**Kick-off: dual fuel open frame inverter generator**

Travel trailer owners and small building crews want one generator that runs an air conditioner or saws, is clean enough for electronics, and burns whichever fuel is at hand. We have nothing to sell them. I'm asking for a portable inverter generator with an open frame that burns gasoline or LPG.

**Output**
- 3,500 W continuous at 120 V, 60 Hz, on either fuel.
- Outlets: one NEMA TT-30R, one NEMA 5-20R duplex and a 12 V accessory socket. Two sets must be able to share a load.

**Fuel and starting**
- At least 10 litres of gasoline on board. LPG comes by hose from a cylinder with its own regulator.
- The user changes fuel without tools and can never have both fuels open.
- It starts by hand, with no battery to look after.

**Handling**
- It must go into a trailer's storage bay: 620 mm wide, 520 mm deep, 520 mm high.
- Dry mass 42 kg at most. Two people carry it, one at each end, and each lifting point must bear 400 N without yielding.

**Surroundings and safety**
- Outdoor use in rain showers and in air up to 40 °C. Gasoline in the tank must stay below 60 °C.
- It stops itself on low oil and on carbon monoxide.
- Tank vapour must be captured, as US evaporative rules demand, and no sparks may leave the exhaust.

**Business**
- 40,000 sets a year.
- Factory cost of 330 dollars, for a shelf price near 800.

Processes, suppliers and the split between making and buying are open. At the first review I want to see the layout, the load cases, and an honest list of what is met, missed or still to be tested.

**Design reasoning**

I start with the current. 3,500 W at 120 V is 29 A, just inside the 30 A that a TT-30R outlet can deliver. A bought 224 cc four-stroke gives 6.5 hp, or 4.85 kW, so alternator and inverter together must pass on 72 % of it.

The other load cases come from handling. With 10 litres of fuel the set weighs about 50 kg, or 245 N for each carrier, so 400 N leaves a factor of 1.6 for a stumble. Pulling a stiff plug takes about 60 N, and nearly all of that can land on one corner of the control panel. Inside the machine, I estimate that each firing puts up to 170 N m into whatever sits on the crankshaft.

**One shaft, and what has to sit on it**

The engine needs a flywheel, a fan, a starter and an alternator. A separate alternator on the far end of the shaft is the usual answer, but it adds a housing, a bearing and a coupling while the engine still needs its flywheel. The cost target decides: the alternator's rotor is the flywheel. It is a drawn steel cup, 180 mm across and 64 mm deep, turning round a fixed stator of 156 mm with a 0.75 mm air gap. Its 14 magnets are ferrite for the same reason. Rare earth magnets would save weight, and I may regret that below.

The cup sits on a sintered hub with a 1:5 taper. Eight M6 bolts at 15 N m clamp with about 12.5 kN each, so friction carries 8 x 12.5 kN x 26 mm x 0.12 = 312 N m against the 170. Four would carry 156 and slip. The bolts are spaced unevenly, so the cup fits one way only and the window in its wall times the spark correctly.

The fan, 176 mm across, is screwed to the cup. It could cool the engine alone, with the inverter in the control panel, but the inverter would then need a fan of its own. Instead I hang the inverter across the fan's inlet, where the air is still cool. The air runs along the inverter's fins, into the shroud and on to the cylinder.

Inverter, alternator, engine and muffler now stand in line, 551 mm from the inverter's cover to the spark arrester. That can't lie across a bay 520 mm deep, so the shaft runs along the width.

**Fuel above, exhaust beside it**

A flat tank behind the frame would have only the 57 mm of depth that the bay leaves there. Over 555 mm of width, 10 litres then stand 316 mm high, and even with the top at the bay's 520 mm about a quarter lies below the carburettor's inlet and needs a pump. On top, the tank's floor is 351 mm above the ground and the carburettor's inlet about 70 mm lower, so gasoline falls. The tank's body is 440 x 364 mm and 93 mm deep. That box holds 14.9 litres, and the crown, corners and recesses bring it to an estimated 12.4.

The price of this is heat, because the muffler lies under one end of the tank. A drawn steel box covers the muffler, and 28 mm separate the box from the tank's floor. Midway between them stands a second steel sheet with 13 mm of air on each side. It is welded to the side and rear rails, so it doesn't shake with the engine, and its folded edges stiffen it. A moulded plastic tank would be lighter, but it lets vapour through its walls and I don't want it that close to an exhaust. The tank is two drawn halves of 1 mm steel, seam welded round a flange. A rollover valve leads its vapour to a 320 cc carbon canister, which the running engine empties.

For the fuels I considered two cocks and an ignition switch. Three controls allow both fuels to be open. One dial on a selector valve doesn't: upright is off and stops the ignition, a quarter turn one way is gasoline, the other way LPG. An LPG demand regulator behind the panel shuts when the engine stops sucking.

**Frame and mounts**

The frame is two identical loops of 25 x 1.2 mm S235 tube, butt welded at the bottom, with the top of each loop as a handle. At 400 N on a 430 mm span, taken as simply supported, the moment is 43 N m. The section modulus is 510 mm³, which gives 84 MPa against 235. A 1.5 mm wall would bring that down to 70, but it weighs 0.56 kg more, which the set can't afford. Sheet rails join the uprights at the sides and rear. The front must stay open for the panel, so a single 8 mm rod ties the side rails there.

The engine stands on four inclined rubber mounts and the tank on four isolators, each squeezed 1 mm so that the tank can't lift off as it shakes. The inverter's brackets are 3 mm thick. I estimate their lowest resonance at 95 Hz, above the 67 Hz of the engine at its limit of 4,000 rpm. Its shake at twice running speed meets them at 2,850 rpm, though, so their stress there must be worked out, or they must be stiffened past 133 Hz.

The panel is a 1.2 mm steel plate, which can be earthed, in a moulded polypropylene housing. Four flat lugs hold it. With 60 N on one lug, 21 mm from its weld, the stress is 60 x 21 / (22 x 2² / 6) = 86 MPa, against DC01's yield of at least 140.

**Making 40,000 a year**

This volume pays for dies. Rails, lugs and brackets come from stamping tools, so each has one thickness. Tank, muffler, heat shield, rotor cup and starter cup are drawn, which asks for generous radii and holes pierced afterwards. The loops have one bend radius, 55 mm. Housing, inverter cover, fan, shroud, dial and fuel cap are injection moulded with drafted, even walls; outlet covers and isolators are pressed in rubber; the inverter's tray is die cast with its fins. I buy engine, stator, recoil starter, selector valve, regulator, canister, mounts, outlets, breakers and safety modules.

Assembly starts with welding and coating the frame, then feet, mounts and bearers. The engine gets stator, rotor, shroud and starter on the bench and drops in from above. Muffler, inverter, its cover, tank, and the wired panel follow, then hoses. Shipping brackets lock the mounts until the owner removes them.

**Checking against the memo**

- 3,500 W on either fuel: to be tested. On LPG the engine loses about a tenth of its power, so 80 % must get through; the losses are still to be worked out. The inverter's control software isn't written, and starting a compressor needs a trial too.
- Outlets: met, all are fitted. Load sharing: to be tested, because it needs the same software. The two parallel sockets have no breaker of their own and rely on the inverter's current limit. Their lead never carries more than one inverter's 29 A, and the sockets are rated for 32 A, so that is enough if the limit holds; it is to be tested with a short circuit.
- 10 litres: met by estimate, 12.4 to the brim. LPG by hose: met, through the panel's quick coupler.
- Fuel change: met, with one dial and no tools. The dial's torque lies inside the bought valve and is to be tested.
- Hand start without a battery: met, with a recoil starter, 1,200 mm of rope pull and an ignition fed by its own winding. The force of the pull is to be tested.
- Size: met, 555 x 463 x 468 mm over cover, dial and clevises, in a bay of 620 x 520 x 520.
- Dry mass: not shown, at an estimated 41.8 kg against 42. The pieces come to 39.3 kg, and resin, wire and choke copper add an estimated 2.5. With a 1.5 mm wall in the loops' 3.4 m of tube it would be 42.4 kg, and missed. Only 0.2 kg is in hand, the inverter's capacitors and choke core aren't in the model yet, and the depth of the resin is still to be worked out, so a complete set must be weighed. If it's over, rare earth magnets must replace the ferrite.
- 400 N on each handle: met in the tube, at 84 MPa; the welded joints are to be tested.
- Fuel below 60 °C: to be tested. With the box alone I estimate 57 to 59 °C in air of 40 °C, which is thin. That is why the second steel sheet stands between box and tank; it adds 0.15 kg, and its gain is still to be worked out. The rubber mount nearest the muffler may reach 85 to 100 °C, too hot for natural rubber, so it needs a heat-resistant one or a shield.
- Rain: to be tested. The inverter is potted behind a cover with blind slots, and the mains outlets have rubber covers. Air of 40 °C: to be tested, after the inverter's and stator's temperatures are worked out.
- Low oil and carbon monoxide stops, vapour and sparks: the devices are fitted; all are to be tested. The fuel hoses are plain NBR, which passes more vapour than the US rules allow; they must become low-permeation hose.
- 330 dollars: not costed; parts and tools still have to be quoted. The flywheel alternator, ferrite magnets, shared fan and stamped parts serve it.

Some trade-offs remain. The hose tails narrow the gasoline passage to 3 mm. The tank has no drain besides the selector valve. The bought engine must have its key in line with the crank pin, or the spark timing is wrong. Balancing the rotor and potting the inverter still need a planned process.

The gain of the second sheet and the depth of the resin are still to be worked out, and both hold up the release, as do mount, brackets and fuel hoses.

design.py (build123d, millimetres) builds the pieces and their assembly, and ends with product, the parts list, where each made piece names the folder of its shop programs. Its other words: bodies: what moves as one, the first standing still; joins: how the copies of a body hold; joints: a tree, each at 0 in the pose drawn; holds_by: the pair that keeps a setting, or hand, or load; stops: copies that meet at the end of a range; couples: gears, screws, belts and cables; cables: drawn only; order: each copy with the way it comes from, and how far; show: about six seconds of the product at work; comes_out: pulls right out; bends: pressed aside as the other moves; limbs: a latch, tab or flap that bends as part of its piece; carries: the load of its use; yearly: how many are made in a year; spec: the ratings, loads, sizes and flows of such a product. Part 1 of 3:

FILE: design.py
"""Dual fuel open frame inverter generator: 120 V, 60 Hz, 3500 W running, 224 cc."""
from functools import cache
from math import cos, degrees, radians, sin, sqrt, tan

from build123d import *


# Frame: places of the tubes' centre lines, then of what is welded to them
TUBE, TUBE_WALL, TUBE_BEND = 25, 1.2, 55
FRAME_X, FRAME_Y, FRAME_LOW, FRAME_HIGH = 257.5, 215, 25, 455
SHEET, RAIL_T = 2, 1.5
RAIL_Z, RAIL_H, RAIL_OUT = 330, 35, 10.5
MEMBER_X, MEMBER_W, MEMBER_TOP, MEMBER_H = (-143, 71), 50, 35, 23
FOOT_Y, EARTH_Y = 186, -70
TIE_D, TIE_Y, TIE_Z = 8, -150, 338
HOOK_Y, HOOK_Z, HOOK_GAP, HOOK_W = (42, -86), 435, 31, 26
VENT_X, VENT_Y, VENT_HOLE = (0, -233), 213.5, 12  # where the vent hose enters and leaves the rear rail
HANDLE_PLATE_Y = -72
CLEVIS_X, CLEVIS_T, SLEEVE_D, SLEEVE_BORE = 164, 2.5, 16, 10
SEAM_X = 152  # the butt weld of the two loops lies in the clevis
CANISTER_PLATE_X, CANISTER_Y, CANISTER_Z, CANISTER_BOLTS = -262, 164, 207, 40
M4_HOLE, M6_HOLE, M8_HOLE, NUT_HOLE = 4.5, 6.6, 9, 7
LOOSE_HOLE = 8  # for M6 where a piece meets the welded frame

# Engine and its mounting
BEARER_Y, BEARER_Z, BEARER_T, ENGINE_FOOT_H, ENGINE_FOOT_X = (-119, 43), 59, 3, 20, 76
MOUNT_LEAN, MOUNT_T, MOUNT_W, MOUNT_SHIFT = 45, 3, 48, 18
SHIP_Z, SHIP_REACH = 22, 19
ENGINE_X, SHAFT_Y, SHAFT_Z = -24, -53, 168  # flywheel face and crankshaft
CYLINDER_ANGLE, PORT_R, EXHAUST_W, EXHAUST_STUDS = 155, 190, -122, 58
SPARK_R, SPARK_SIDE, SPARK_LEAN, SPARK_H = 160, 38, 10, 75  # the plug's seat along and above the cylinder, its lean, its height with the cap
DUCT_R, DUCT_W, COWL_R, COWL_H = 150, 116, 220, 20  # reach of the shroud's duct and of the cowl over the head

# Alternator and starter, measured along the shaft from the flywheel face
STATOR_D, STATOR_BORE, STATOR_H, STATOR_W, STATOR_PCD = 156, 50, 35, 12, 72
ROTOR_D, ROTOR_H, ROTOR_T, ROTOR_W, ROTOR_BORE, AIR_GAP, POLES, POLE_ARC = 180, 64, 4, 72, 173, 0.75, 14, 22
SHAFT_D, TAPER, SHOULDER_W, KEY, KEY_L, KEY_W, KEY_R = 25, 1 / 5, 36, 6, 25, 53, 7
TRIGGER_ANGLE, TRIGGER_W, TRIGGER_GAP, TRIGGER_SCREWS, LEAD_ANGLE, PLUG_W, PLUG_SCREW = 140, 53, 0.8, [(99, -14), (99, 14)], 103, 18, (106, -25)
HUB_D, HUB_FLANGE, HUB_FLANGE_H, HUB_SPIGOT, HUB_PLAY, HUB_PCD, HUB_END = 42, 66, 8, 32, 0.02, 52, 74
HUB_ANGLES = (20, 60, 105, 150)  # bolts on each side of the trigger's window: uneven, so that the cup fits the hub one way only
SPARK_ADVANCE = 20  # the window passes the trigger so far before top dead centre; seen from the starter, the shaft turns clockwise
KEY_ANGLE = CYLINDER_ANGLE - TRIGGER_ANGLE + SPARK_ADVANCE  # from the window to the key, which is in line with the crank pin
CUP_D, CUP_H, CUP_T = 78, 44, 1.5
FAN_D, FAN_H, FAN_PCD, BLADES = 176, 29, 102, 18
SHROUD_R, SHROUD_H, SHROUD_EAR_R, SHROUD_EARS, STARTER_PCD, STARTER_BOSS = 104, 108, 114, (-38, 70, 230), 176, 12
EYE_D, COLLAR_R, COLLAR_W = 136, 100, 150
REEL_D, ROPE_W, ROPE_PULL = 110, 134, 1200

# Muffler
MUFFLER, MUFFLER_T, MUFFLER_GAP, PIPE_D, PIPE_T, PIPE_L, PIPE_OFFSET = (140, 180, 38), 1, 33, 25, 1.5, 40, 38
FLANGE_T, GASKET_T, STAY_T, STAY_BOLTS = 4, 1, 4, [(-58, 30), (-58, -30)]
SHIELD, SHIELD_H, SHIELD_T, SHIELD_GAP, SHIELD_BOLTS = (176, 226, 48), 80, 1, 12, (90, 130)
SCREEN_X, SCREEN_Y, SCREEN_H, SCREEN_T = (-120, 6.5), (-184, -4), 6, 0.8  # sheet between shield and tank, from the axis of the upright

# Tank, from the seam between its halves
TANK_Z, TANK_T, TANK, TANK_CORNER, TANK_FLANGE = 377, 1, (440, 364), 36, (486, 408)
CROWN_H, CROWN_R, TANK_BELLY, POCKET_DEPTH, POCKET_SLOPE, POCKET_TILT = 67, 3000, 26, 14, 58, 2.5
TANK_BOLT_X, TANK_BOLT_Y, ISOLATOR_NECK, ISOLATOR_H = 224, 185, 16, 15
ISOLATOR_SQUEEZE = 1  # the rubber stands so much higher than its bush until the bolt is tight
FILLER_X, FILLER_Z, FILLER_HOLE, FITTING_Y, FITTING_HOLE, OUTLET_AT = -157, 54, 40, 30, 24, (-166, -95)
NECK_D, NECK_H, NECK_BORE, CAP_D, CAP_H, CAP_LOBES, CAP_Z, CAP_SCREWS = 68, 10, 48, 100, 24, 6, 62, 14
NECK_MOUTH, LUG_W, DIMPLE_R, DIMPLE_H = 55, 17, 25.5, 0.3  # bayonet of the neck
SEAL_BORE, SEAL_T, SEAL_SQUEEZE, CAP_BAR_L, CAP_BAR_T, CAP_BAR_PRELOAD, CAP_BAR_LEAD = 46.3, 3, 0.3, 54, 0.8, 0.5, 12
GROMMET_BORE, GROMMET_LIP, BOND_X = 18, 1.5, 60  # seals of gauge and vent valve, earth lead of the tank
OUTLET_THREAD, OUTLET_PITCH, OUTLET_L, OUTLET_COLLAR, OUTLET_SPIGOT = 10, 1.25, 7, 18, 14
HOSE_D, BARBS = {4: 8, 8: 13}, {4: (4.4, 3), 8: (8.6, 6)}  # by the hose's bore: its outside; the tail that it goes on, and its bore

# Inverter and its cover
COVER_X, COVER_Y, COVER_Z, COVER, COVER_BOLTS, DOME, DOME_H = -250, -65, 185, (272, 268), (224, 232), (213, 240), 35
TAB_X, TAB_T, ARM_Z, EAR_Z, EAR_T = -230, 3, 28, 96, 4
TRAY, TRAY_CORNER, TRAY_DEPTH, TRAY_RIM, TRAY_WALL, FINS, FIN_PITCH, FIN_H = (188, 220), 20, 12, 24, 3, 15, 12, 32
BOARD, BOARD_CORNER, BOARD_T, BOARD_LIFT = (176, 208), 14, 1.6, 11.5
POSTS = [(-80, 64), (80, 94), (-80, -80), (80, -94), (24, -80), (80, -38)]
BRIDGE_X, HIGH_ROW, LOW_ROW, LEG_PITCH, TAB_HOLE, TRANSISTOR_T, INSULATOR_T = (-54, -18), 57.5, 28, 5.45, 18.8, 5, 0.3  # TO-247 transistors
DIODES_AT, DIODES_H, WINDOW = (54, -66), 11, 33  # rectifier
LINK_IN, LIVE_OUT, NEUTRAL_OUT, SPEED_IN, THROTTLE_OUT = [(74, 63), (74, 51)], (-58, -90), (0, -90), (61, 13), (84.5, -11.5)  # the board's terminals

# Control panel: x and height on the plate; its front face lies at PANEL_Y, and z points out of it
PANEL_Y, PLATE_T, WALL = -206, 1.2, 2.5
PLATE = [(-205, 353), (-205, 256), (-98, 256), (-98, 189), (205, 189), (205, 353)]
PLATE_STUDS = [(-194, 342), (-194, 267), (-88, 342), (-88, 199), (195, 199), (194, 342)]
TUB, TUB_DEPTH = [(-88, 222), (-62, 193), (172, 193), (200, 224), (200, 318), (176, 338), (-66, 338), (-88, 318)], 62
TUB_SIDE = [(20, 100), (20, 460), (-20, 460), (-20, 358), (-TUB_DEPTH, 320), (-TUB_DEPTH, 244), (-20, 155), (-20, 100)]  # clears tie rod and shroud
RIM_H, RIM_FACE = 11, [(-214, 358), (-214, 151), (-203, 141), (-118, 141), (-92, 178), (203, 178), (214, 190), (214, 358)]
RIM_FOOT = [(-219, 358.5), (-219, 136), (-199, 118), (-110, 118), (-80, 161), (208, 161), (219, 176), (219, 358.5)]
BROW_Z, BROW_SPLAY = 356.5, 0.34
BROW = [(152, 11.5, 430), (178, 15, 441), (240, 15, 437.5)]  # x and reach at the foot, height of the top
HOUSING_BACK = [(-1, 100), (-1, 379), (-22, 422), (-43, 424), (-43, 460)]
HOUSING_BOLTS = [(-229, 316), (-229, 187), (229, 316), (229, 233)]
DIAL_AT, DIAL_D, DIAL_TURN = (-156, 300), 62, 90
STOP_R, STOP_T, STOP_ARC, STOP_PLAY, SPINDLE, SPINDLE_FLAT, VALVE_EARS, VALVE_Z = 21, 3.6, 40, 0.6, 8, 3, 60, -15
GRIP_AT, POCKET, POCKET_Z, TRIM_SCREWS, GRIP_LEAN = (-158, 199), (76, 90), -14, 66, 7
TRIM_GATE = (12, -TRIM_SCREWS / 2)  # on the back of the grip's trim
LPG_AT, DC_AT, METER_AT, EARTH_AT = (-62, 293), (-56, 226), (18, 312), (141, 201)
BREAKERS_AT, PARALLEL_AT = [(-15.5, 226), (106.5, 312), (169, 312)], [(23, 226), (57, 226)]
TT_AT, TT_D, TT_COVER, TT_SCREWS = (103, 250), 50, (66, 68), [(-23, -24), (23, 24)]
DUPLEX_AT, DUPLEX_COVER, DUPLEX_PITCH, DUPLEX_YOKE = (163.5, 252), (46, 82), 38.9, 83.3  # NEMA WD 6
FLAP_H, FLAP_T, FLAP_OPEN, HINGE_W, HINGE_GAP, STRAP_DROP = 14, 2, 100, 27, 6, 23
GLANDS_AT, BLOCK_AT, BLOCK_SCREWS, SPRUE_AT = [(100, 286), (-10, 268)], (42, 270), 56, (42, 272)
CO_AT, CO_SCREWS, IGNITION_AT, IGNITION_SCREWS, BOSS_H = (40, 303), 44, (152, 282), 58, 11  # behind the tub
REGULATOR_D, REGULATOR_RISE, REGULATOR_SCREWS, COUPLER_TAIL = 70, 3, [(39, 17), (-14, -36)], 13  # from the coupler's axis

CUT = Mode.SUBTRACT
UP = (Align.CENTER, Align.CENTER, Align.MIN)
FLIP = Rot(180, 0, 0)


# ---------- sketches and features that all pieces use
def polar(r, angle):
    return r * cos(radians(angle)), r * sin(radians(angle))


def plus(a, b):
    return a[0] + b[0], a[1] + b[1]


def ring_of(d, count, start=0):
    return [polar(d / 2, start + 360 * i / count) for i in range(count)]


def corners(w, h):
    return [(i * w / 2, j * h / 2) for i in (-1, 1) for j in (-1, 1)]


def pair(w, h, at=(0, 0)):
    return [(at[0] + i * w / 2, at[1] + i * h / 2) for i in (-1, 1)]


def circles(d, *places):
    with BuildSketch() as sketch:
        with Locations(*places or [(0, 0)]):
            Circle(d / 2)
    return sketch.sketch


def rounded(w, h, r, *places, turn=0):
    with BuildSketch() as sketch:
        with Locations(*places or [(0, 0)]):
            RectangleRounded(w, h, r, turn) if r else Rectangle(w, h, turn)
    return sketch.sketch


def slots(length, width, *places, turn=0):
    with BuildSketch() as sketch:
        with Locations(*places):
            SlotOverall(length, width, turn)
    return sketch.sketch


def outline(points, r=0, inset=0):
    """A polygon, listed anticlockwise, with round corners."""
    with BuildSketch() as sketch:
        Polygon(*points, align=None)
        if r:
            fillet(sketch.vertices(), r)
        if inset:
            offset(amount=-inset, kind=Kind.INTERSECTION)
    return sketch.sketch


def hexagon(across):
    return outline(ring_of(across / cos(radians(30)), 6))


def pad(sketch, z0, z1, draft=0, mode=Mode.ADD, on=Plane.XY):
    """Extrudes a sketch from z0 to z1; draft narrows it on the way."""
    way = on.z_dir * (1 if z1 > z0 else -1)
    faces = [on.offset(z0).location * face for face in sketch.faces()]
    return extrude([f if f.normal_at().dot(way) > 0 else -f for f in faces], abs(z1 - z0), taper=draft, mode=mode)


def turned(points, mode=Mode.ADD):
    """Revolves corners (radius, z) or (radius, z, fillet) about z."""
    with BuildSketch() as section:
        Polygon(*[p[:2] for p in points], align=None)
        for r, z, size in [p for p in points if len(p) == 3]:
            fillet(section.vertices().sort_by_distance((r, z, 0))[0], size)
    return revolve(Plane.XZ.location * section.face(), Axis.Z, mode=mode)


def bent(points, t, r):
    """Section of a sheet: points run anticlockwise along the outside of its bends, r is the inside radius."""
    with BuildSketch() as section:
        with BuildLine():
            FilletPolyline(*points, radius=r + t)
            offset(amount=t, side=Side.LEFT)
        make_face()
    return section.sketch


def round_edges(part, z, r):
    fillet([e for e in part.edges() if all(abs((e @ t).Z - z) < 0.01 for t in (0, 0.5, 1))], r)


def pipe(points, d, bore, r):
    """A tube along straights and bends, from its first point."""
    with BuildPart() as tube:
        with BuildLine() as path:
            FilletPolyline(*[Vector(p) - Vector(points[0]) for p in points], radius=r)
        with BuildSketch(Plane((0, 0, 0), z_dir=Vector(points[1]) - Vector(points[0]))):
            Circle(d / 2)
            Circle(bore / 2, mode=CUT)
        sweep(path=path.wire())
    return tube.part


def sleeve(d, bore, length):
    with BuildPart() as part:
        pad(circles(d), 0, length)
        pad(circles(bore), 0, length, mode=CUT)
    return part.part


def strip(w, h, r, t, *holes, at=(0, 0)):
    """A flat blank with groups of holes (diameter, places)."""
    with BuildPart() as part:
        pad(rounded(w, h, r, at), 0, t)
        for d, places in holes:
            pad(circles(d, *places), 0, t, mode=CUT)
    return part.part


def meets_tube(offset_from_axis):
    """How far before a tube's axis a face that passes it at this offset touches it."""
    return sqrt((TUBE / 2) ** 2 - offset_from_axis**2)


# ---------- frame
LOOP = [(SEAM_X, -FRAME_Y, FRAME_LOW), (FRAME_X, -FRAME_Y, FRAME_LOW), (FRAME_X, -FRAME_Y, FRAME_HIGH),
        (FRAME_X, FRAME_Y, FRAME_HIGH), (FRAME_X, FRAME_Y, FRAME_LOW), (-SEAM_X, FRAME_Y, FRAME_LOW)]
BEARER_X, BEARER_HALF = sum(MEMBER_X) / 2, (MEMBER_X[1] - MEMBER_X[0]) / 2
MOUNT_Y = (BEARER_Y[0] - MOUNT_SHIFT, BEARER_Y[1] + MOUNT_SHIFT)
SHIP_X = BEARER_HALF - MEMBER_W / 2 - SHIP_REACH
SLEEVE_Z = (TUBE + SLEEVE_D) / 2


def make_frame_loop():
    return pipe(LOOP, TUBE, TUBE - 2 * TUBE_WALL, TUBE_BEND)


def rail(half_span, flange):
    with BuildPart() as part:
        half, inner = half_span - meets_tube(RAIL_OUT - 2 * RAIL_T), flange - RAIL_OUT
        pad(bent([(inner, RAIL_H), (-RAIL_OUT, RAIL_H), (-RAIL_OUT, 0), (inner, 0)], RAIL_T, RAIL_T), -half, half, on=Plane.XZ)
        pad(slots(3 * TUBE, TUBE, *pair(0, 2 * half_span, (TUBE, 0))), 0, RAIL_H, mode=CUT)  # coped to the uprights
    return part.part


def make_side_rail():
    return rail(FRAME_Y, 21)


def make_rear_rail():
    with BuildPart() as part:
        add(rail(FRAME_X, 20.5))
        for x, z in zip(VENT_X, (RAIL_H - RAIL_T, 0)):
            pad(circles(VENT_HOLE, (FRAME_Y - VENT_Y, x)), z, z + RAIL_T, mode=CUT)
    return part.part


def make_tie_rod():
    with BuildPart() as part:
        pad(circles(TIE_D), RAIL_T - FRAME_X - RAIL_OUT, FRAME_X + RAIL_OUT - RAIL_T)
    return part.part


def make_floor_member():
    with BuildPart() as part:
        w, axis = MEMBER_W / 2, FRAME_LOW - MEMBER_TOP
        half = FRAME_Y - meets_tube(-axis - 2 * SHEET - 0.5)
        pad(bent([(w, -MEMBER_H), (w, 0), (-w, 0), (-w, -MEMBER_H)], SHEET, SHEET), -half, half, on=Plane.XZ)
        pad(slots(3 * TUBE, TUBE, *pair(2 * FRAME_Y, 0, (0, axis - TUBE)), turn=90), -w, w, mode=CUT, on=Plane.YZ)  # coped to the bottom tubes
        pad(circles(M6_HOLE, *[(y, SHIP_Z - MEMBER_TOP) for y in BEARER_Y]), -w, w, mode=CUT, on=Plane.YZ)
        pad(circles(M6_HOLE, (0, EARTH_Y), *pair(0, 2 * FOOT_Y)), -SHEET, 0, mode=CUT)
        pad(circles(M8_HOLE, *[(0, y) for y in MOUNT_Y]), -SHEET, 0, mode=CUT)
        pad(circles(3.5, *pair(0, 2 * FOOT_Y - 20), *pair(0, 2 * FOOT_Y + 6, (-10, 0))), -SHEET, 0, mode=CUT)  # drains beside the feet
    return part.part


def make_tank_lug():
    return strip(46, 30, 4, SHEET, (NUT_HOLE, [(0, 0)]), at=(12, 0))


def make_panel_lug():
    reach = FRAME_X - meets_tube(FRAME_Y + PANEL_Y + 1) - HOUSING_BOLTS[-1][0]
    return strip(reach + 10, 22, 2, SHEET, (NUT_HOLE, [(0, 0)]), at=((reach - 10) / 2, 0))


def make_cover_arm():
    """Stands out from a floor member; its tab carries the inverter and the cover."""
    with BuildPart() as part:
        gap, low = MEMBER_X[0] - MEMBER_W / 2 - TAB_X, COVER_Z - ARM_Z
        pad(bent([(0, low - EAR_Z + 11), (0, 0), (gap, 0)], TAB_T, TAB_T), -15, 15, on=Plane.XZ)
        pad(bent([(22, -9), (22, TAB_T), (-22, TAB_T), (-22, -9)], TAB_T, TAB_T), 9, gap, on=Plane.YZ)
        pad(circles(NUT_HOLE, (0, low - EAR_Z), (0, low - COVER_BOLTS[1] / 2)), 0, TAB_T, mode=CUT, on=Plane.YZ)
    return part.part


def make_cover_hanger():
    with BuildPart() as part:
        high = COVER_Z - RAIL_Z
        pad(bent([(TAB_T, high + EAR_Z - 11), (TAB_T, 0), (-33, 0)], TAB_T, TAB_T), -12, 12, on=Plane.XZ)
        pad(circles(NUT_HOLE, (0, high + EAR_Z), (0, high + COVER_BOLTS[1] / 2)), 0, TAB_T, mode=CUT, on=Plane.YZ)
    return part.part


def make_canister_bracket():
    with BuildPart() as part:
        edge = FRAME_Y - CANISTER_Y - TUBE / 2
        pad(bent([(10, 39), (0, 39), (0, -39), (10, -39)], SHEET, SHEET), -edge, 27, on=Plane.XZ)
        fillet(part.edges().filter_by(Axis.Z).group_by(Axis.X)[-1].group_by(Axis.Y)[0], 5)
        pad(circles(M6_HOLE, *pair(0, CANISTER_BOLTS)), 0, SHEET, mode=CUT, on=Plane.YZ)
    return part.part


def make_heat_screen():
    """Stands on the lower flanges of side and rear rail, with air below it and above."""
    with BuildPart() as part:
        front, rear = SCREEN_Y
        pad(bent([(rear, 0), (rear, SCREEN_H), (front, SCREEN_H), (front, 0)], SCREEN_T, SCREEN_T), *SCREEN_X, on=Plane.YZ)
        pad(circles(TUBE + 10), 0, SCREEN_H, mode=CUT)  # clears the upright
    return part.part


def make_handle_plate():
    with BuildPart() as part:
        toe = meets_tube(10 - RAIL_T)
        pad(bent([(toe, -10), (17, -10), (17, 10), (toe, 10)], RAIL_T, RAIL_T), -43, 43, on=Plane.XZ)
    return part.part


def make_hook():
    """Holds the LPG regulator's hose."""
    with BuildPart() as part:
        leg = HOOK_W - HOOK_GAP
        pad(bent([(-HOOK_GAP, 25), (-HOOK_GAP, 0), (leg, 0), (leg, FRAME_HIGH - meets_tube(leg) - HOOK_Z)], SHEET, SHEET), -13, 13, on=Plane.XZ)
    return part.part


def make_axle_clevis():
    """Takes the axle of a wheel kit."""
    with BuildPart() as part:
        out, top = TUBE / 2 + CLEVIS_T, SLEEVE_Z + 14.5
        pad(bent([(-out, top), (-out, -out), (out, -out), (out, top)], CLEVIS_T, 7), -15.5, 15.5, on=Plane.YZ)
        fillet(part.edges().filter_by(Axis.Y).group_by(Axis.Z)[-1], 10)
        pad(circles(SLEEVE_BORE, (0, SLEEVE_Z)), -out, out, mode=CUT, on=Plane.XZ)
    return part.part


def make_axle_sleeve():
    return sleeve(SLEEVE_D, SLEEVE_BORE, TUBE)


def make_bearer():
    with BuildPart() as part:
        t, engine = BEARER_T, BEARER_HALF - ENGINE_FOOT_X
        pad(rounded(2 * BEARER_HALF + 30, 34, 4, (0, 5)), 0, t)
        pad(bent([(0, t), (-19, t), (-19, -13)], t, t), -77, 77, on=Plane.YZ)
        pad(circles(M8_HOLE, *pair(2 * BEARER_HALF, 0), *pair(2 * engine, 0)), 0, t, mode=CUT)
        pad(circles(NUT_HOLE, *pair(2 * SHIP_X, 0)), 0, t, mode=CUT)
    return part.part


def make_shipping_bracket():
    with BuildPart() as part:
        drop = SHIP_Z - BEARER_Z
        pad(bent([(SHIP_REACH, drop - 10), (SHIP_REACH, 0), (-10, 0)], SHEET, SHEET), -12, 12, on=Plane.XZ)
        pad(circles(LOOSE_HOLE), -SHEET, 0, mode=CUT)
        pad(circles(LOOSE_HOLE, (0, drop)), 0, SHIP_REACH, mode=CUT, on=Plane.YZ)
    return part.part


# ---------- tank; each *_form gives a pressing's outside, or with inset its inside
POCKETS = {0: [(80, -34), (260, -169), (330, -169), (330, 169), (260, 169), (80, 34)],
           90: [(54, -34), (146, -156), (250, -156), (250, 156), (146, 156), (54, 34)]}


def pressing(form, t, rim):
    with BuildPart() as part:
        add(form(0))
        add(form(t), mode=CUT)
        pad(rim, -10, 200, mode=Mode.INTERSECT)
    return part.part

@cache
def tank_top_form(inset):
    t = TANK_T - inset
    with BuildPart() as pockets:
        for angle in (0, 90, 180, 270):
            floor = Plane(Rot(0, 0, angle) * Pos(0, 0, CROWN_H + 4 - POCKET_DEPTH - inset) * Rot(0, POCKET_TILT, 0))
            cutter = pad(outline(POCKETS[angle % 180], 40, -8 - inset * tan(radians(45 - POCKET_SLOPE / 2))), POCKET_DEPTH + 2, 0, POCKET_SLOPE, Mode.PRIVATE, floor)
            add(cutter.fillet(16 + inset, cutter.faces().sort_by(Axis.Z)[0].edges()))
    with BuildPart() as form:
        pad(rounded(TANK[0] - 2 * inset, TANK[1] - 2 * inset, TANK_CORNER - inset), t, CROWN_H + 5, 4)
        with Locations(Location((0, 0, CROWN_H - CROWN_R), (90, 0, 0))):
            Sphere(CROWN_R - inset, mode=Mode.INTERSECT)
        add(pockets.part, mode=CUT)
        rim = lambda: [e for f in form.faces() if abs(f.normal_at().Z) < 0.2 for e in f.edges() if min((e @ 0).Z, (e @ 1).Z) > 20]
        fillet(set(form.faces().filter_by(GeomType.SPHERE)[0].edges()) - set(rim()), 16 - inset)
        fillet(rim(), 8 - inset)
        with Locations((FILLER_X, 0, FILLER_Z - 7 - inset)):
            Cone(49 - inset / 3, 41 - inset / 3, 7, align=UP)  # level seat of the filler neck
        pad(rounded(TANK[0] + 120, TANK[1] + 120, 0), t, t - 20)
        fillet([e for w in form.faces().filter_by(Axis.Z).sort_by_distance((TANK[0] / 2 + 20, 0, t))[0].inner_wires() for e in w.edges()], 4 + inset)
    return form.part


def pan(w, h, depth, corner, t, inset):
    """A drawn pan, bottom up, on a flange that lies on z = 0."""
    with BuildPart() as form:
        pad(rounded(w - 2 * inset, h - 2 * inset, corner - inset), t - inset, depth - inset, 5)
        round_edges(form, depth - inset, 12 - inset)
        pad(rounded(w + 120, h + 120, 0), t - inset, t - inset - 20)
        fillet([e for wire in form.faces().filter_by(Axis.Z).sort_by(Axis.Z)[1].inner_wires() for e in wire.edges()], 4 + inset)
    return form.part

def tank_bottom_form(inset):
    return pan(*TANK, TANK_BELLY, TANK_CORNER, TANK_T, inset)


TANK_BOLTS = corners(2 * TANK_BOLT_X, 2 * TANK_BOLT_Y)
TANK_TOP_HOLES = [(ISOLATOR_NECK, TANK_BOLTS), (FILLER_HOLE, [(FILLER_X, 0)]), (FITTING_HOLE, pair(0, 2 * FITTING_Y))]
TANK_BOTTOM_HOLES = [(ISOLATOR_NECK, TANK_BOLTS), (OUTLET_SPIGOT + 0.2, [(OUTLET_AT[0], -OUTLET_AT[1])])]


def pierced(shell, holes):
    with BuildPart() as part:
        add(shell)
        for d, places in holes:
            pad(circles(d, *places), -1, 200, mode=CUT)
    return part.part


def make_tank_top():
    return pierced(pressing(tank_top_form, TANK_T, rounded(*TANK_FLANGE, 20)), TANK_TOP_HOLES)


def make_tank_bottom():
    return pierced(pressing(tank_bottom_form, TANK_T, rounded(*TANK_FLANGE, 20)), TANK_BOTTOM_HOLES)


def neck_form(inset):
    with BuildPart() as form:
        r, top, foot = NECK_D / 2 - inset, NECK_H - inset, TANK_T - inset
        turned([(0, foot - 20), (70 - inset, foot - 20), (70 - inset, foot), (r, foot, 3 + inset), (r, top, 2.5 - inset), (0, top)])
        with Locations(*[(x, y, NECK_H + 5 - DIMPLE_H) for x, y in pair(2 * DIMPLE_R, 0)]):
            Sphere(5 + inset, rotation=(90, 0, 0), mode=CUT)  # detents of the cap
    return form.part


def neck_opening():
    with BuildSketch() as opening:
        Circle(NECK_MOUTH / 2)
        Rectangle(NECK_D, LUG_W, mode=CUT)  # two bayonet lugs, inside the land of the seal
        Circle(NECK_BORE / 2)
        fillet([v for v in opening.vertices() if abs(v.Y) > 1], 0.5)
    return opening.sketch


def make_filler_neck():
    with BuildPart() as part:
        add(pressing(neck_form, TANK_T, circles(NECK_D + 11)))
        pad(neck_opening(), 0, NECK_H, mode=CUT)
    return part.part


def make_tank_outlet():
    """Welded boss into which the outlet filter screws."""
    with BuildPart() as part:
        r, spigot, collar = OUTLET_THREAD / 2, OUTLET_SPIGOT / 2, OUTLET_COLLAR / 2
        turned([(r, -2), (spigot, -2), (spigot, 0), (collar, 0), (collar, OUTLET_L), (r, OUTLET_L)])
    return part.part


SEAL_Z = FILLER_Z + NECK_H - SEAL_SQUEEZE - CAP_Z
CAP_BAR_Z = FILLER_Z + NECK_H - TANK_T + CAP_BAR_PRELOAD - CAP_Z


def stop_ribs(reach, play=0):
    """One pair meets the neck's lugs when the cap is shut, the other a quarter turn back."""
    with BuildSketch() as ribs:
        side = LUG_W / 2 + 1.5
        add(rounded(14, 3 + play, 0, *pair(50, 2 * side)))
        add(rounded(3 + play, 14, 0, *pair(2 * side, 50)))
        Circle(reach, mode=Mode.INTERSECT)
        Circle(NECK_BORE / 2 - 1.5, mode=CUT)
    return ribs.sketch


def cap_form(inset):
    r, top = CAP_D / 2 - inset, CAP_H - inset
    with BuildPart() as star:
        turned([(0, 0), (r - 3.5, 0), (r - 3.8, 12.5 - inset), (r - 12, 14 - inset), (r - 16, CAP_H + 1), (0, CAP_H + 1)])
        for i in range(CAP_LOBES // 2):
            pad(rounded(CAP_D + 10, 22 - 2 * inset, 0, turn=360 * i / CAP_LOBES), 0, CAP_H + 2, 6)
    with BuildPart() as form:
        turned([(0, 0), (r, 0), (r - 0.4, 19.5 - inset, 6 - inset), (30, top, 20), (0, top)])
        add(star.part, mode=Mode.INTERSECT)
    return form.part


def make_fuel_cap():
    with BuildPart() as part:
        add(cap_form(0))
        add(cap_form(WALL), mode=CUT)
        top, ring = CAP_H - 2, SEAL_Z + SEAL_T
        turned([(29, ring), (31, ring), (31.3, top), (28.7, top)])  # presses the seal
        spigot = SEAL_Z + 0.6
        turned([(NECK_BORE / 2 - 2.1, spigot), (NECK_BORE / 2 - 0.4, spigot), (NECK_BORE / 2 - 0.15, top), (NECK_BORE / 2 - 2.4, top)])  # holds the seal
        pad(stop_ribs(30.2, 0.4), top, ring, 0.6)
        pad(stop_ribs(NECK_MOUTH / 2 - 0.7, 0.1), ring, -0.3, 0.8)
        pad(circles(9, *pair(0, CAP_SCREWS)), top, CAP_BAR_Z, 0.7)
        pad(circles(3.5, *pair(0, CAP_SCREWS)), CAP_BAR_Z, top - 0.5, 0.55, CUT)
        turned([(25.5, CAP_H - 0.6), (27.5, CAP_H - 0.6), (28, CAP_H), (25, CAP_H)], CUT)
        with Locations(*[(*polar(CAP_D / 2 - (0 if (i + 2) % 15 < 5 else 3.5), 4 * i), -1) for i in range(90)]):
            Cone(0.6, 1.1, 22, align=UP, mode=CUT)  # knurl
    return part.part


def make_cap_seal():
    with BuildPart() as part:
        add(sleeve(NECK_D - 4, SEAL_BORE, SEAL_T))
        pad(stop_ribs(NECK_MOUTH / 2 - 0.4, 0.6), 0, SEAL_T, mode=CUT)
    return part.part


def make_cap_bar():
    """Leaf spring that draws the cap onto its seal: a ramp leads each end under a lug, and a notch takes the lug's dimple."""
    with BuildPart() as part:
        t, root, (y, z) = CAP_BAR_T, 18, polar(10, CAP_BAR_LEAD)
        arm = [(4, -13), (root, -3.5), (root, 7), (4, 13)]
        pad(outline(arm + [(-u, -v) for u, v in arm]), -t, 0)
        for plane in (Plane.YZ, Plane.YZ.rotated((0, 0, 180))):
            pad(bent([(7, 0), (-5, 0), (-5 - y, -z)], t, 4 * t), root, CAP_BAR_L / 2, on=plane)
        pad(circles(CAP_BAR_L), -5, 1, mode=Mode.INTERSECT)
        pad(slots(8, 3.8, *pair(2 * DIMPLE_R + 4, 0)), -t, 0, mode=CUT)
        pad(circles(M4_HOLE, *pair(0, CAP_SCREWS)), -t, 0, mode=CUT)
    return part.part


ISOLATOR_SEAT = TANK_Z - TANK_T - RAIL_Z - RAIL_H - SHEET


def make_isolator():
    """The tank's flange stands on its shoulder, and its neck fills the flange's hole."""
    with BuildPart() as part:
        neck, top = ISOLATOR_NECK / 2, ISOLATOR_SEAT + 2 * TANK_T
        turned([(4.5, -ISOLATOR_SQUEEZE), (12, -ISOLATOR_SQUEEZE), (12.5, ISOLATOR_SEAT), (neck, ISOLATOR_SEAT), (neck, top), (4.5, top)])
    return part.part


def make_isolator_ring():
    """Lies between the tank's flange and the bolt's washer."""
    with BuildPart() as part:
        high = ISOLATOR_H - ISOLATOR_SEAT - 2 * TANK_T
        turned([(4.5, 0), (13, 0), (13, high, 1.5), (4.5, high)])
    return part.part


# ---------- control panel
ACROSS = Plane((0, 0, 0), x_dir=(0, 0, 1), z_dir=(-1, 0, 0))  # side view of the housing


@cache
def housing_skin(inset):
    """Rim, side strips and brow as a solid."""
    def section(side, x, reach, top):
        side_view = [(-50, BROW_Z - 1.5 + inset), (reach - inset * 1.1, BROW_Z + inset),
                     (reach - 0.38 * (top - BROW_Z) - inset * 0.7, top - inset), (-50, top + 0.7 - inset)]
        with BuildLine() as line:
            points = [(side * (x - BROW_SPLAY * (v - BROW_Z) - 0.03 * w), v, w) for w, v in side_view]
            FilletPolyline(*points[1:], radius=8 - inset)
            Polyline(points[3], points[0], points[1])
        return Face(line.wire())

    rows = [(x - (inset if i == 2 else 0.4 * inset), reach, top) for i, (x, reach, top) in enumerate(BROW)]
    with BuildPart() as skin:
        loft([section(-1, *row) for row in rows[::-1]] + [section(1, *row) for row in rows], ruled=True)
        foot = outline(RIM_FOOT, 10, 0.6 * inset)
        loft([Pos(0, 0, 1 - inset) * foot.face(), Pos(0, 0, RIM_H - inset) * outline(RIM_FACE, 8, 0.6 * inset).face()])
        pad(foot, 1 - inset, -6)
        pad(outline([(-240, 358), (-240, 156), (-212, 138), (-212, 200), (212, 185), (240, 207), (240, 358)], 3, inset), -6, 5 - inset, 2)
        if not inset:
            pad(outline([(-60, 100), *HOUSING_BACK, (-60, 460)]), -260, 260, mode=CUT, on=ACROSS)
    return skin.part


def housing_wells(grow):
    """Plate recess, wiring tub and grip pocket, with grow added all round."""
    top = RIM_H + 1 if not grow else RIM_H - 1
    with BuildPart() as wells:
        pad(outline(PLATE, 13, -0.4 - grow * 0.8), -PLATE_T - grow, top, -14)
        pad(outline(TUB, 8, -grow), -PLATE_T - grow / 2, -TUB_DEPTH - 10, 1.5)
        pad(outline(TUB_SIDE, 5, -grow), -260, 260, mode=Mode.INTERSECT, on=ACROSS)
        pad(rounded(POCKET[0] + 2 * grow, POCKET[1] + 2 * grow, 15 + grow, GRIP_AT), top, POCKET_Z - grow, 2)
    return wells.part


def stop_arc(span, width):
    with BuildSketch() as arc:
        SlotArc(Edge.make_circle(STOP_R, start_angle=270 - span / 2, end_angle=270 + span / 2), width)
    return arc.sketch


TUB_BOSSES = pair(CO_SCREWS, 0, CO_AT) + pair(IGNITION_SCREWS, 0, IGNITION_AT) + [plus(LPG_AT, at) for at in REGULATOR_SCREWS]


def make_panel_housing():
    with BuildPart() as part:
        add(housing_skin(0))
        add(housing_skin(WALL), mode=CUT)
        add(housing_wells(WALL))
        add(housing_wells(0), mode=CUT)
        floor, back = -PLATE_T - WALL, -TUB_DEPTH - WALL
        pad(rounded(20.5, 26, 3, *HOUSING_BOLTS), 3, 7, 8)
        pad(circles(20.4, *HOUSING_BOLTS), 3.5, -1, 1)
        pad(circles(17, *HOUSING_BOLTS), 7, 2, 3, CUT)
        pad(circles(LOOSE_HOLE, *HOUSING_BOLTS), 2, -1, mode=CUT)
        pad(circles(16, GRIP_AT), POCKET_Z, POCKET_Z + 2, 20)  # eye for the grip's nose
        pad(circles(9, GRIP_AT), POCKET_Z + 2, POCKET_Z - WALL, mode=CUT)
        pad(circles(5.5, *pair(0, TRIM_SCREWS, GRIP_AT)), POCKET_Z, POCKET_Z - WALL, mode=CUT)
        pad(circles(7, plus(GRIP_AT, TRIM_GATE)), POCKET_Z, POCKET_Z - 0.8, 30, CUT)  # takes the vestige of the trim's gate
        pad(circles(9, *pair(VALVE_EARS, 0, DIAL_AT)), floor, VALVE_Z, 1)  # valve bosses
        pad(circles(3.3, *pair(VALVE_EARS, 0, DIAL_AT)), VALVE_Z, floor + 0.5, mode=CUT)
        with BuildSketch(Plane.XY.offset(floor)):  # stops of the dial, spindle, studs
            with Locations(DIAL_AT):
                add(stop_arc(STOP_ARC + 2 * DIAL_TURN - 2 * degrees(STOP_PLAY / STOP_R), STOP_T + 2 * STOP_PLAY))
                Circle(7.5)
            add(circles(7, *PLATE_STUDS))
        extrude(amount=WALL, mode=CUT)
        for d, places in ((COUPLER_TAIL + 3, [LPG_AT]), (20.4, GLANDS_AT), (M4_HOLE, pair(BLOCK_SCREWS, 0, BLOCK_AT))):
            pad(circles(d, *places), back, -TUB_DEPTH, mode=CUT)
        pad(circles(9, *TUB_BOSSES), back, back - BOSS_H, 1)  # carry CO module, ignition module and regulator
        pad(circles(4.5, SPRUE_AT), back, back - BOSS_H, 1)  # stub of the sprue
        pad(circles(3.3, *TUB_BOSSES), back - BOSS_H, back + 0.5, 0.6, CUT)
    return part.part


STRAP_SLOTS = [(HINGE_W, (at[0], at[1] + size[1] / 2 + HINGE_GAP)) for at, size in ((TT_AT, TT_COVER), (DUPLEX_AT, DUPLEX_COVER))]
STRAP_SLOTS += [(9, (x, y - STRAP_DROP)) for x, y in PARALLEL_AT]


def duplex_faces(play=0):
    with BuildSketch() as faces:  # NEMA 5-20R
        add(circles(34 + play, *pair(0, DUPLEX_PITCH)))
        add(rounded(50, 28.5 + play, 0, *pair(0, DUPLEX_PITCH)), mode=Mode.INTERSECT)
    return faces.sketch


def make_panel_plate():
    with BuildPart() as part:
        with BuildSketch(Plane.XY.offset(-PLATE_T)):
            add(outline(PLATE, 13))
            for d, places in ((50, [DIAL_AT]), (16.5, [LPG_AT]), (28.5, [DC_AT]), (11.5, BREAKERS_AT), (10.5, PARALLEL_AT), (M6_HOLE, [EARTH_AT]),
                              (TT_D + 1, [TT_AT]), (M4_HOLE, [(TT_AT[0] + x, TT_AT[1] + y) for x, y in TT_SCREWS])):
                add(circles(d, *places), mode=CUT)
            add(rounded(82.4, 36.4, 2, METER_AT), mode=CUT)
            add(Pos(*DUPLEX_AT) * duplex_faces(0.8), mode=CUT)
            for width, at in STRAP_SLOTS:
                add(rounded(width + 0.6, FLAP_T + 0.4, 0.6, at), mode=CUT)
        extrude(amount=PLATE_T)
    return part.part


def dial_bar(inset):
    with BuildSketch() as bar:
        with BuildLine():
            x, y, belly = 6.5 - inset, 28.5 - inset, 9 - inset
            ThreePointArc((x, -y), (belly, 0), (x, y))
            Line((x, y), (-x, y))
            ThreePointArc((-x, y), (-belly, 0), (-x, -y))
            Line((-x, -y), (x, -y))
        make_face()
    return bar.sketch


def make_dial():
    with BuildPart() as part:
        r = DIAL_D / 2
        turned([(0, 6.5), (r - 3, 6.5), (r - 2.8, 0.6), (r, 0.6), (r - 0.3, 8), (r - 2, 9.6), (r - 5.5, 9.6), (r - 6.2, 9), (0, 9)])
        with Locations(*[(x, y, 0) for x, y in ring_of(DIAL_D + 6.6, 18)]):
            Cone(4, 4.4, 10, align=UP, mode=CUT)  # flutes
        pad(dial_bar(0), 8, 25, 3)
        pad(dial_bar(2.4), 25, 9, 1, CUT)
        pad(circles(13, (0, 0)), 6.5, -3, 1)  # hub and stop rib
        pad(stop_arc(STOP_ARC, STOP_T + 0.2), 6.5, -4, 0.7)
        pad(spindle_section(0.25), -3, 6.5, 0.6, CUT)
        pad(circles(M4_HOLE), 6.5, 9, mode=CUT)
    return part.part


def spindle_section(play):
    with BuildSketch() as section:
        Circle((SPINDLE + play) / 2)
        add(rounded(2 * SPINDLE_FLAT + play, 20, 0), mode=Mode.INTERSECT)
    return section.sketch


def make_dial_cap():
    with BuildPart() as part:
        pad(dial_bar(0.9), 0, 1.6, 15)
        pad(dial_bar(2.4), 0, -3, 1)
        pad(dial_bar(2.1), -1.2, -2.6, 12)  # barb
        pad(dial_bar(3.6), -3, 0, 1, CUT)
        pad(rounded(3.5, 8, 1, (0, 21)), 1.6, 1.1, mode=CUT)  # pointer
    return part.part


def grip_form(inset):
    with BuildPart() as form:
        pad(rounded(16 - 2 * inset, 66 - 2 * inset, 5 - inset), 17 + inset, 34, -5)
        loft([Pos(0, 0, inset) * rounded(11 - 2 * inset, 13 - 2 * inset, 4.5 - inset).face(),
              Pos(0, 0, 17 + inset) * rounded(15 - 2 * inset, 36 - 2 * inset, 4.5 - inset).face()])
    return form.part


def make_starter_grip():
    with BuildPart() as part:
        add(grip_form(0))
        add(grip_form(WALL), mode=CUT)
        pad(circles(8.5), 0, -2.5)  # nose
        pad(circles(8.5), -2.5, -4.5, 20)
        pad(circles(4.5), -4.5, WALL, mode=CUT)
    return part.part


def make_grip_cap():
    """Hides the rope's knot."""
    with BuildPart() as part:
        grown = 2 * (17 - WALL) * tan(radians(5)) - 2 * WALL
        pad(rounded(16 + grown, 66 + grown, 3.8), 0, -5, 5)
        pad(rounded(16.1 + grown, 66.1 + grown, 3.85), -3, -4.5, 15)  # barb
        pad(rounded(16 + grown, 66 + grown, 3.8), 0, 2, 40)
        pad(rounded(9, 59, 2), -5, 0, 2, CUT)
    return part.part


def make_grip_trim():
    with BuildPart() as part:
        (w, h), deep = POCKET, RIM_H - POCKET_Z
        pad(rounded(w + 11, h + 12, 20), deep, deep + 3, 25)
        pad(rounded(w - 0.8, h - 0.8, 14.6), deep, 0, 2)
        pad(rounded(w - 5.4, h - 5.4, 12.3), deep + 3, 2.5, 2, CUT)
        pad(rounded(w - 8, TRIM_SCREWS - 17, 1), 2.5, 0, mode=CUT)  # leaves a band above and below the rope
        pad(circles(5.5, *pair(0, TRIM_SCREWS)), 0, 2.5, mode=CUT)
    return part.part


def tt_slots():
    with BuildSketch() as holes:  # NEMA TT-30R
        add(rounded(3, 13, 1, (-11.5, -8), turn=45))
        add(rounded(3, 13, 1, (11.5, -8), turn=-45))
        add(rounded(10, 6, 0, (0, 16)))
        add(circles(10, (0, 13.5)))
    return holes.sketch


def duplex_slots():
    with BuildSketch() as holes:  # NEMA 5-20R
        for _, y in pair(0, DUPLEX_PITCH):
            add(rounded(2.2, 8.5, 0, (-6.35, y + 4)))
            add(rounded(5, 2.2, 0, (-8.5, y + 4)))
            add(rounded(2.2, 7, 0, (6.35, y + 4)))
            add(circles(5.5, (0, y - 7.5)))
    return holes.sketch


def anchor(width, head, y, top):
    """A strap that goes down through a slot in the plate, with a barbed head behind it."""
    pad(rounded(width, FLAP_T, 0, (0, y)), top, -PLATE_T)
    pad(rounded(head, FLAP_T + 3.6, 0, (0, y)), -PLATE_T, -PLATE_T - 3, 30)


def outlet_cover(size, face, groove, marks):
    """face(play) outlines the outlet under the cover."""
    with BuildPart() as part:
        w, h = size
        pad(rounded(w, h, 6), 0, FLAP_H)
        round_edges(part, FLAP_H, 2.5)
        pad(rounded(w - 2 * FLAP_T, h - 2 * FLAP_T, 4), 0, FLAP_H - FLAP_T - 0.5, mode=CUT)
        pad(rounded(HINGE_W, HINGE_GAP + 1, 0, (0, (h + HINGE_GAP - 1) / 2)), 5, 5 + FLAP_T)  # hinge
        anchor(HINGE_W, HINGE_W + 3.6, h / 2 + HINGE_GAP, 5 + FLAP_T)
        pad(rounded(20, 14, 4, (0, -h / 2 - 5)), FLAP_H - 5, FLAP_H - 3)  # pull tab
        pad(face(4.5), 0.6, FLAP_H - 1)  # collar that grips the outlet
        pad(face(-0.9), 0.6, FLAP_H - FLAP_T - 0.5, mode=CUT)
        pad(face(groove), FLAP_H, FLAP_H - 0.6, mode=CUT)
        pad(face(groove - 2.7), FLAP_H, FLAP_H - 0.6)
        pad(marks, FLAP_H, FLAP_H - 0.6, mode=CUT)
    return part.part


def make_trailer_cover():
    return outlet_cover(TT_COVER, lambda play: circles(TT_D + play), 3, tt_slots())


def make_duplex_cover():
    with BuildPart() as part:
        add(outlet_cover(DUPLEX_COVER, duplex_faces, 0.5, duplex_slots()))
        pad(rounded(19, DUPLEX_COVER[1] + 2 * HINGE_GAP - FLAP_T, 0), -PLATE_T, -PLATE_T - 3, mode=CUT)  # the strap's head clears the outlet's yoke
    return part.part


def make_parallel_cover():
    with BuildPart() as part:
        pad(rounded(24, 25, 6), 0, 5)
        round_edges(part, 5, 1.5)
        pad(rounded(17.4, 17.4, 3), 0, 3, mode=CUT)
        pad(rounded(18, 4, 1), 5, 10)  # finger tab
        pad(rounded(12, 4, 1), 10, 13)
        pad(rounded(9, STRAP_DROP - 11, 0, (0, -(STRAP_DROP + 11) / 2)), 0.5, 0.5 + FLAP_T)
        anchor(9, 9, -STRAP_DROP, 0.5 + FLAP_T)
    return part.part


def make_coupler_cap():
    with BuildPart() as part:
        turned([(11.65, 0), (15, 0), (15, 11), (17.5, 11), (17.5, 16), (15.5, 18), (11, 18), (10.5, 17.2), (9, 17.2), (8.5, 18), (0, 18), (0, 14), (11.65, 14)])
        pad(rounded(9, 7, 2, (0, -16.5)), 11, 13)
        pad(circles(7, *ring_of(34, 6, 30)[:4], *ring_of(34, 6, 30)[5:]), 18, 13.5, mode=CUT)
    return part.part


# ---------- inverter and its cover
def dome_form(inset):
    with BuildPart() as form:
        base = rounded(DOME[0] - 2 * inset, DOME[1] - 2 * inset, 42 - inset)
        pad(base, -inset, 17 - inset / 3, 5)
        extrude(form.faces().sort_by(Axis.Z)[-1], DOME_H - 17 - inset * 2 / 3, taper=35)
        round_edges(form, 17 - inset / 3, 12 - inset)
        round_edges(form, DOME_H - inset, 6 - inset)
        pad(rounded(COVER[0] - 2 * inset, COVER[1] - 2 * inset, 12 - inset), -8, -inset, 2)
        pad(circles(26 - 2 * inset, (-60, -1)), DOME[0] / 2 - 8, COVER[0] / 2 - 1 - inset, on=Plane.YZ)  # hood over the wires
        pad(rounded(400, 400, 0), -8, -20, mode=CUT)
    return form.part

def make_inverter_cover():
    with BuildPart() as part:
        add(dome_form(0))
        add(dome_form(WALL), mode=CUT)
        bolts, seat = corners(*COVER_BOLTS), COVER_X - TAB_X
        pad(circles(21.5, *bolts), -1, seat, 1.5)
        pad(circles(17, *bolts), 0, seat + 3, 1.5, CUT)
        pad(circles(20, *bolts), 0, -1.6, 45, CUT)
        pad(circles(LOOSE_HOLE, *bolts), seat + 3, seat, mode=CUT)
        pad(rounded(40, 96, 8, (COVER[0] / 2, 5)), 1, -9, 3, CUT)  # air gap beside the upright
        for i in range(6):  # the slots are blind, so that no finger or rain reaches the inverter
            length = 31 + 2.8 * i
            places = pair(158 - length, 0, (0, 28 - 22 * i))
            pad(slots(length + 4, 15.5, *places), DOME_H - WALL, DOME_H - WALL - 1.5, 20)
            pad(slots(length, 11.5, *places), DOME_H, DOME_H - 1.5, mode=CUT)
        for top, high, wide, narrow, r in [(35.5 - 35 * i, 22.5, 39 - 4.4 * i, 36.2 - 4.4 * i, 3) for i in range(4)] + [(90, 42, 69, 63, 5)]:
            field = [(-wide, top), (-narrow, top - high), (narrow, top - high), (wide, top)]
            pad(outline(field, r, -1.5), DOME_H - WALL, DOME_H - WALL - 1, 20)
            pad(outline(field, r), DOME_H, DOME_H - 1, mode=CUT)
    return part.part


TRAY_EARS = corners(COVER_BOLTS[0], 2 * EAR_Z)
TRANSISTORS = [(x, y) for x in BRIDGE_X for y in (HIGH_ROW, LOW_ROW)]
TAB_SCREWS, TAB_BOSS, DIODES_BOSS, POST_TOP, POST_THREAD = [(x, y + TAB_HOLE) for x, y in TRANSISTORS], 3, 7, BOARD_LIFT - TRAY_DEPTH, 7

def sink_casting():
    """Die-cast tray of the inverter, with fins across the mouth of the shroud."""
    with BuildPart() as part:
        (w, h), back = TRAY, -TRAY_DEPTH - TRAY_WALL
        pad(rounded(w, h, TRAY_CORNER), 0, back, 2)
        pad(rounded(w, h, TRAY_CORNER), 0, TRAY_RIM, 1.2)
        pad(rounded(44, 17, 6, *corners(COVER_BOLTS[0] - 24, 2 * EAR_Z)), 0, EAR_T, 3)
        pad(rounded(w - 2 * TRAY_WALL + 0.8, h - 2 * TRAY_WALL + 0.8, TRAY_CORNER - TRAY_WALL + 0.4), TRAY_RIM, -TRAY_DEPTH, 1.2, CUT)
        fins = [(FIN_PITCH * (i - (FINS - 1) / 2), 0) for i in range(FINS)]
        pad(rounded(3.6, h - 16, 1.7, *fins), back, back - FIN_H, 1.7)
        fillet([e for wire in part.faces().filter_by(Axis.Z).sort_by_distance((0, 0, back - 1))[0].inner_wires() for e in wire.edges()], 1)
        round_edges(part, -TRAY_DEPTH, 1.5)
        pad(rounded(FIN_PITCH, 8, 0, *TAB_SCREWS), back, back - TAB_BOSS, 3)  # bosses between the fins
        pad(rounded(FIN_PITCH, 10.4, 0, DIODES_AT), back, back - DIODES_BOSS, 2)
        pad(circles(3.9, DIODES_AT), back - DIODES_BOSS, -TRAY_DEPTH, 1.2, CUT)  # cored for the tap drill
        pad(circles(8.5, *POSTS), -TRAY_DEPTH, POST_TOP, 3)
        pad(circles(LOOSE_HOLE + 0.5, *TRAY_EARS), EAR_T, 0, 4, CUT)
    return part.part


def make_heat_sink():
    with BuildPart() as part:
        add(sink_casting())
        back = -TRAY_DEPTH - TRAY_WALL
        pad(circles(3, *TAB_SCREWS), -TRAY_DEPTH, back - TAB_BOSS, mode=CUT)
        pad(circles(5, DIODES_AT), -TRAY_DEPTH, back - DIODES_BOSS, mode=CUT)
        pad(circles(3, *POSTS), POST_TOP, POST_TOP - POST_THREAD - 1, mode=CUT)
        pad(circles(2.5, *POSTS), POST_TOP, POST_TOP - POST_THREAD - 2.5, mode=CUT)
    return part.part


def make_inverter_board():
    with BuildPart() as part:
        legs = [(x + i * LEG_PITCH, y) for x, y in TRANSISTORS for i in (-1, 0, 1)]
        add(strip(*BOARD, BOARD_CORNER, BOARD_T, (3.2, POSTS), (4.4, [*LINK_IN, LIVE_OUT, NEUTRAL_OUT]), (1.5, legs)))
        pad(rounded(WINDOW, WINDOW, 3, DIODES_AT), 0, BOARD_T, mode=CUT)
    return part.part


# ---------- alternator, fan and muffler
def cup_form(d, h, r):
    """A drawn cup, bottom up, with its bottom's outside on z = 0."""
    def form(inset):
        with BuildPart() as cup:
            turned([(0, -h - 20), (d / 2 - inset, -h - 20), (d / 2 - inset, -inset, r - inset), (0, -inset)])
        return cup.part
    return form


rotor_form, starter_cup_form = cup_form(ROTOR_D, ROTOR_H, 12), cup_form(CUP_D, CUP_H, 5)
HUB_BOLTS, FAN_BOLTS = [polar(HUB_PCD / 2, side * a) for a in HUB_ANGLES for side in (-1, 1)], ring_of(FAN_PCD, 4)
HUB_HOLES = [(HUB_SPIGOT + 0.2, [(0, 0)]), (M6_HOLE, HUB_BOLTS)]
ROTOR_VENTS = (18, ring_of(105, 8, 22.5))  # the fan draws through them, and so through the stator
TRIGGER_WINDOW = (12, 8, 2, (0, TRIGGER_W - ROTOR_W))  # marks each turn for the ignition
PAWL_WINDOW = (20, 14, 3, (0, -CUP_H + 12))


def cup(form, h, t, holes):
    with BuildPart() as part:
        add(form(0))
        add(form(t), mode=CUT)
        split(bisect_by=Plane.XY.offset(-h))
        for d, places in holes:
            pad(circles(d, *places), 0, -t, mode=CUT)
    return part.part


def make_rotor_cup():
    with BuildPart() as part:
        add(cup(rotor_form, ROTOR_H, ROTOR_T, [(HUB_SPIGOT, [(0, 0)]), (M6_HOLE, HUB_BOLTS), ROTOR_VENTS, (4, FAN_BOLTS)]))
        pad(circles(ROTOR_BORE), -ROTOR_H, STATOR_W + STATOR_H - ROTOR_W, mode=CUT)  # seat of the magnets, with a shoulder
        pad(rounded(*TRIGGER_WINDOW), 0, ROTOR_D, mode=CUT, on=Plane.YZ)
    return part.part


def make_magnet_cage():
    """Spaces the magnets, and keeps them against the cup's shoulder."""
    with BuildPart() as part:
        r = ROTOR_BORE / 2 - 0.1
        turned([(r - 6.5, -WALL), (r, -WALL), (r, 0), (r - 6.5, 0)])
        with BuildSketch() as fingers:
            with PolarLocations(r - 2, POLES, POLE_ARC / 2 + 180 / POLES):
                Rectangle(3, 5.2)
        pad(fingers.sketch, 0, STATOR_H - 5, 0.6)
    return part.part


def make_starter_cup():
    with BuildPart() as part:
        add(cup(starter_cup_form, CUP_H, CUP_T, HUB_HOLES))
        for plane in (Plane.XZ, Plane.YZ):
            pad(rounded(*PAWL_WINDOW), -CUP_D, CUP_D, mode=CUT, on=plane)
    return part.part


def taper_r(w):
    return SHAFT_D / 2 - TAPER / 2 * (w - SHOULDER_W)


def keyway():
    return rounded(KEY_R + KEY + 0.3, KEY + 0.05, 0, polar((KEY_R + KEY + 0.3) / 2, KEY_ANGLE), turn=KEY_ANGLE)


def make_rotor_hub():
    with BuildPart() as part:
        face, end = ROTOR_W - ROTOR_T - SHOULDER_W, HUB_END - SHOULDER_W
        spigot = (HUB_SPIGOT - HUB_PLAY) / 2
        turned([(SHAFT_D / 2, 0), (HUB_D / 2, 0), (HUB_D / 2, face - HUB_FLANGE_H), (HUB_FLANGE / 2, face - HUB_FLANGE_H),
                (HUB_FLANGE / 2, face), (spigot, face), (spigot, end), (taper_r(HUB_END), end)])  # 1:5 taper of the crankshaft
        pad(keyway(), 0, end, mode=CUT)
        pad(circles(6, *HUB_BOLTS), face, face - HUB_FLANGE_H, mode=CUT)
    return part.part


def make_fan():
    with BuildPart() as part:
        pad(circles(FAN_D), 0, 3, 2)
        with BuildSketch() as blades:
            with PolarLocations(FAN_D / 2 - 14, BLADES):
                RectangleRounded(25, 2.4, 1, 20)
        pad(blades.sketch, 3, FAN_H, 1)
        for d, places in ((CUP_D + 4, [(0, 0)]), (M4_HOLE, FAN_BOLTS), ROTOR_VENTS):
            pad(circles(d, *places), 0, 3, mode=CUT)
    return part.part


def duct(inset, reach=DUCT_R):
    """Leads the cooling air to the cylinder."""
    return rounded(reach - inset, DUCT_W - 2 * inset, 12 - inset, polar((reach - inset) / 2, CYLINDER_ANGLE), turn=CYLINDER_ANGLE)


def shroud_form(inset):
    with BuildPart() as form:
        with BuildSketch() as plan:
            Circle(SHROUD_R - inset)
            add(duct(inset))
        pad(plan.sketch, 0, SHROUD_H - inset, 1.5)
        round_edges(form, SHROUD_H - inset, 6 - inset)
    return form.part


SHROUD_BOLTS, STARTER_SCREWS = [polar(SHROUD_EAR_R, a) for a in SHROUD_EARS], ring_of(STARTER_PCD, 3, 90)
ROPE_V = GRIP_AT[1] - SHAFT_Z


def shroud_notches():
    """The way of the stator's leads, and the way of the air into the cowl over the head, each with its height."""
    return [(rounded(12, 38, 0, polar(SHROUD_R - 2, LEAD_ANGLE), turn=LEAD_ANGLE), 8),
            (rounded(12, DUCT_W - 26, 0, polar(DUCT_R, CYLINDER_ANGLE), turn=CYLINDER_ANGLE), COWL_H - 1.5)]
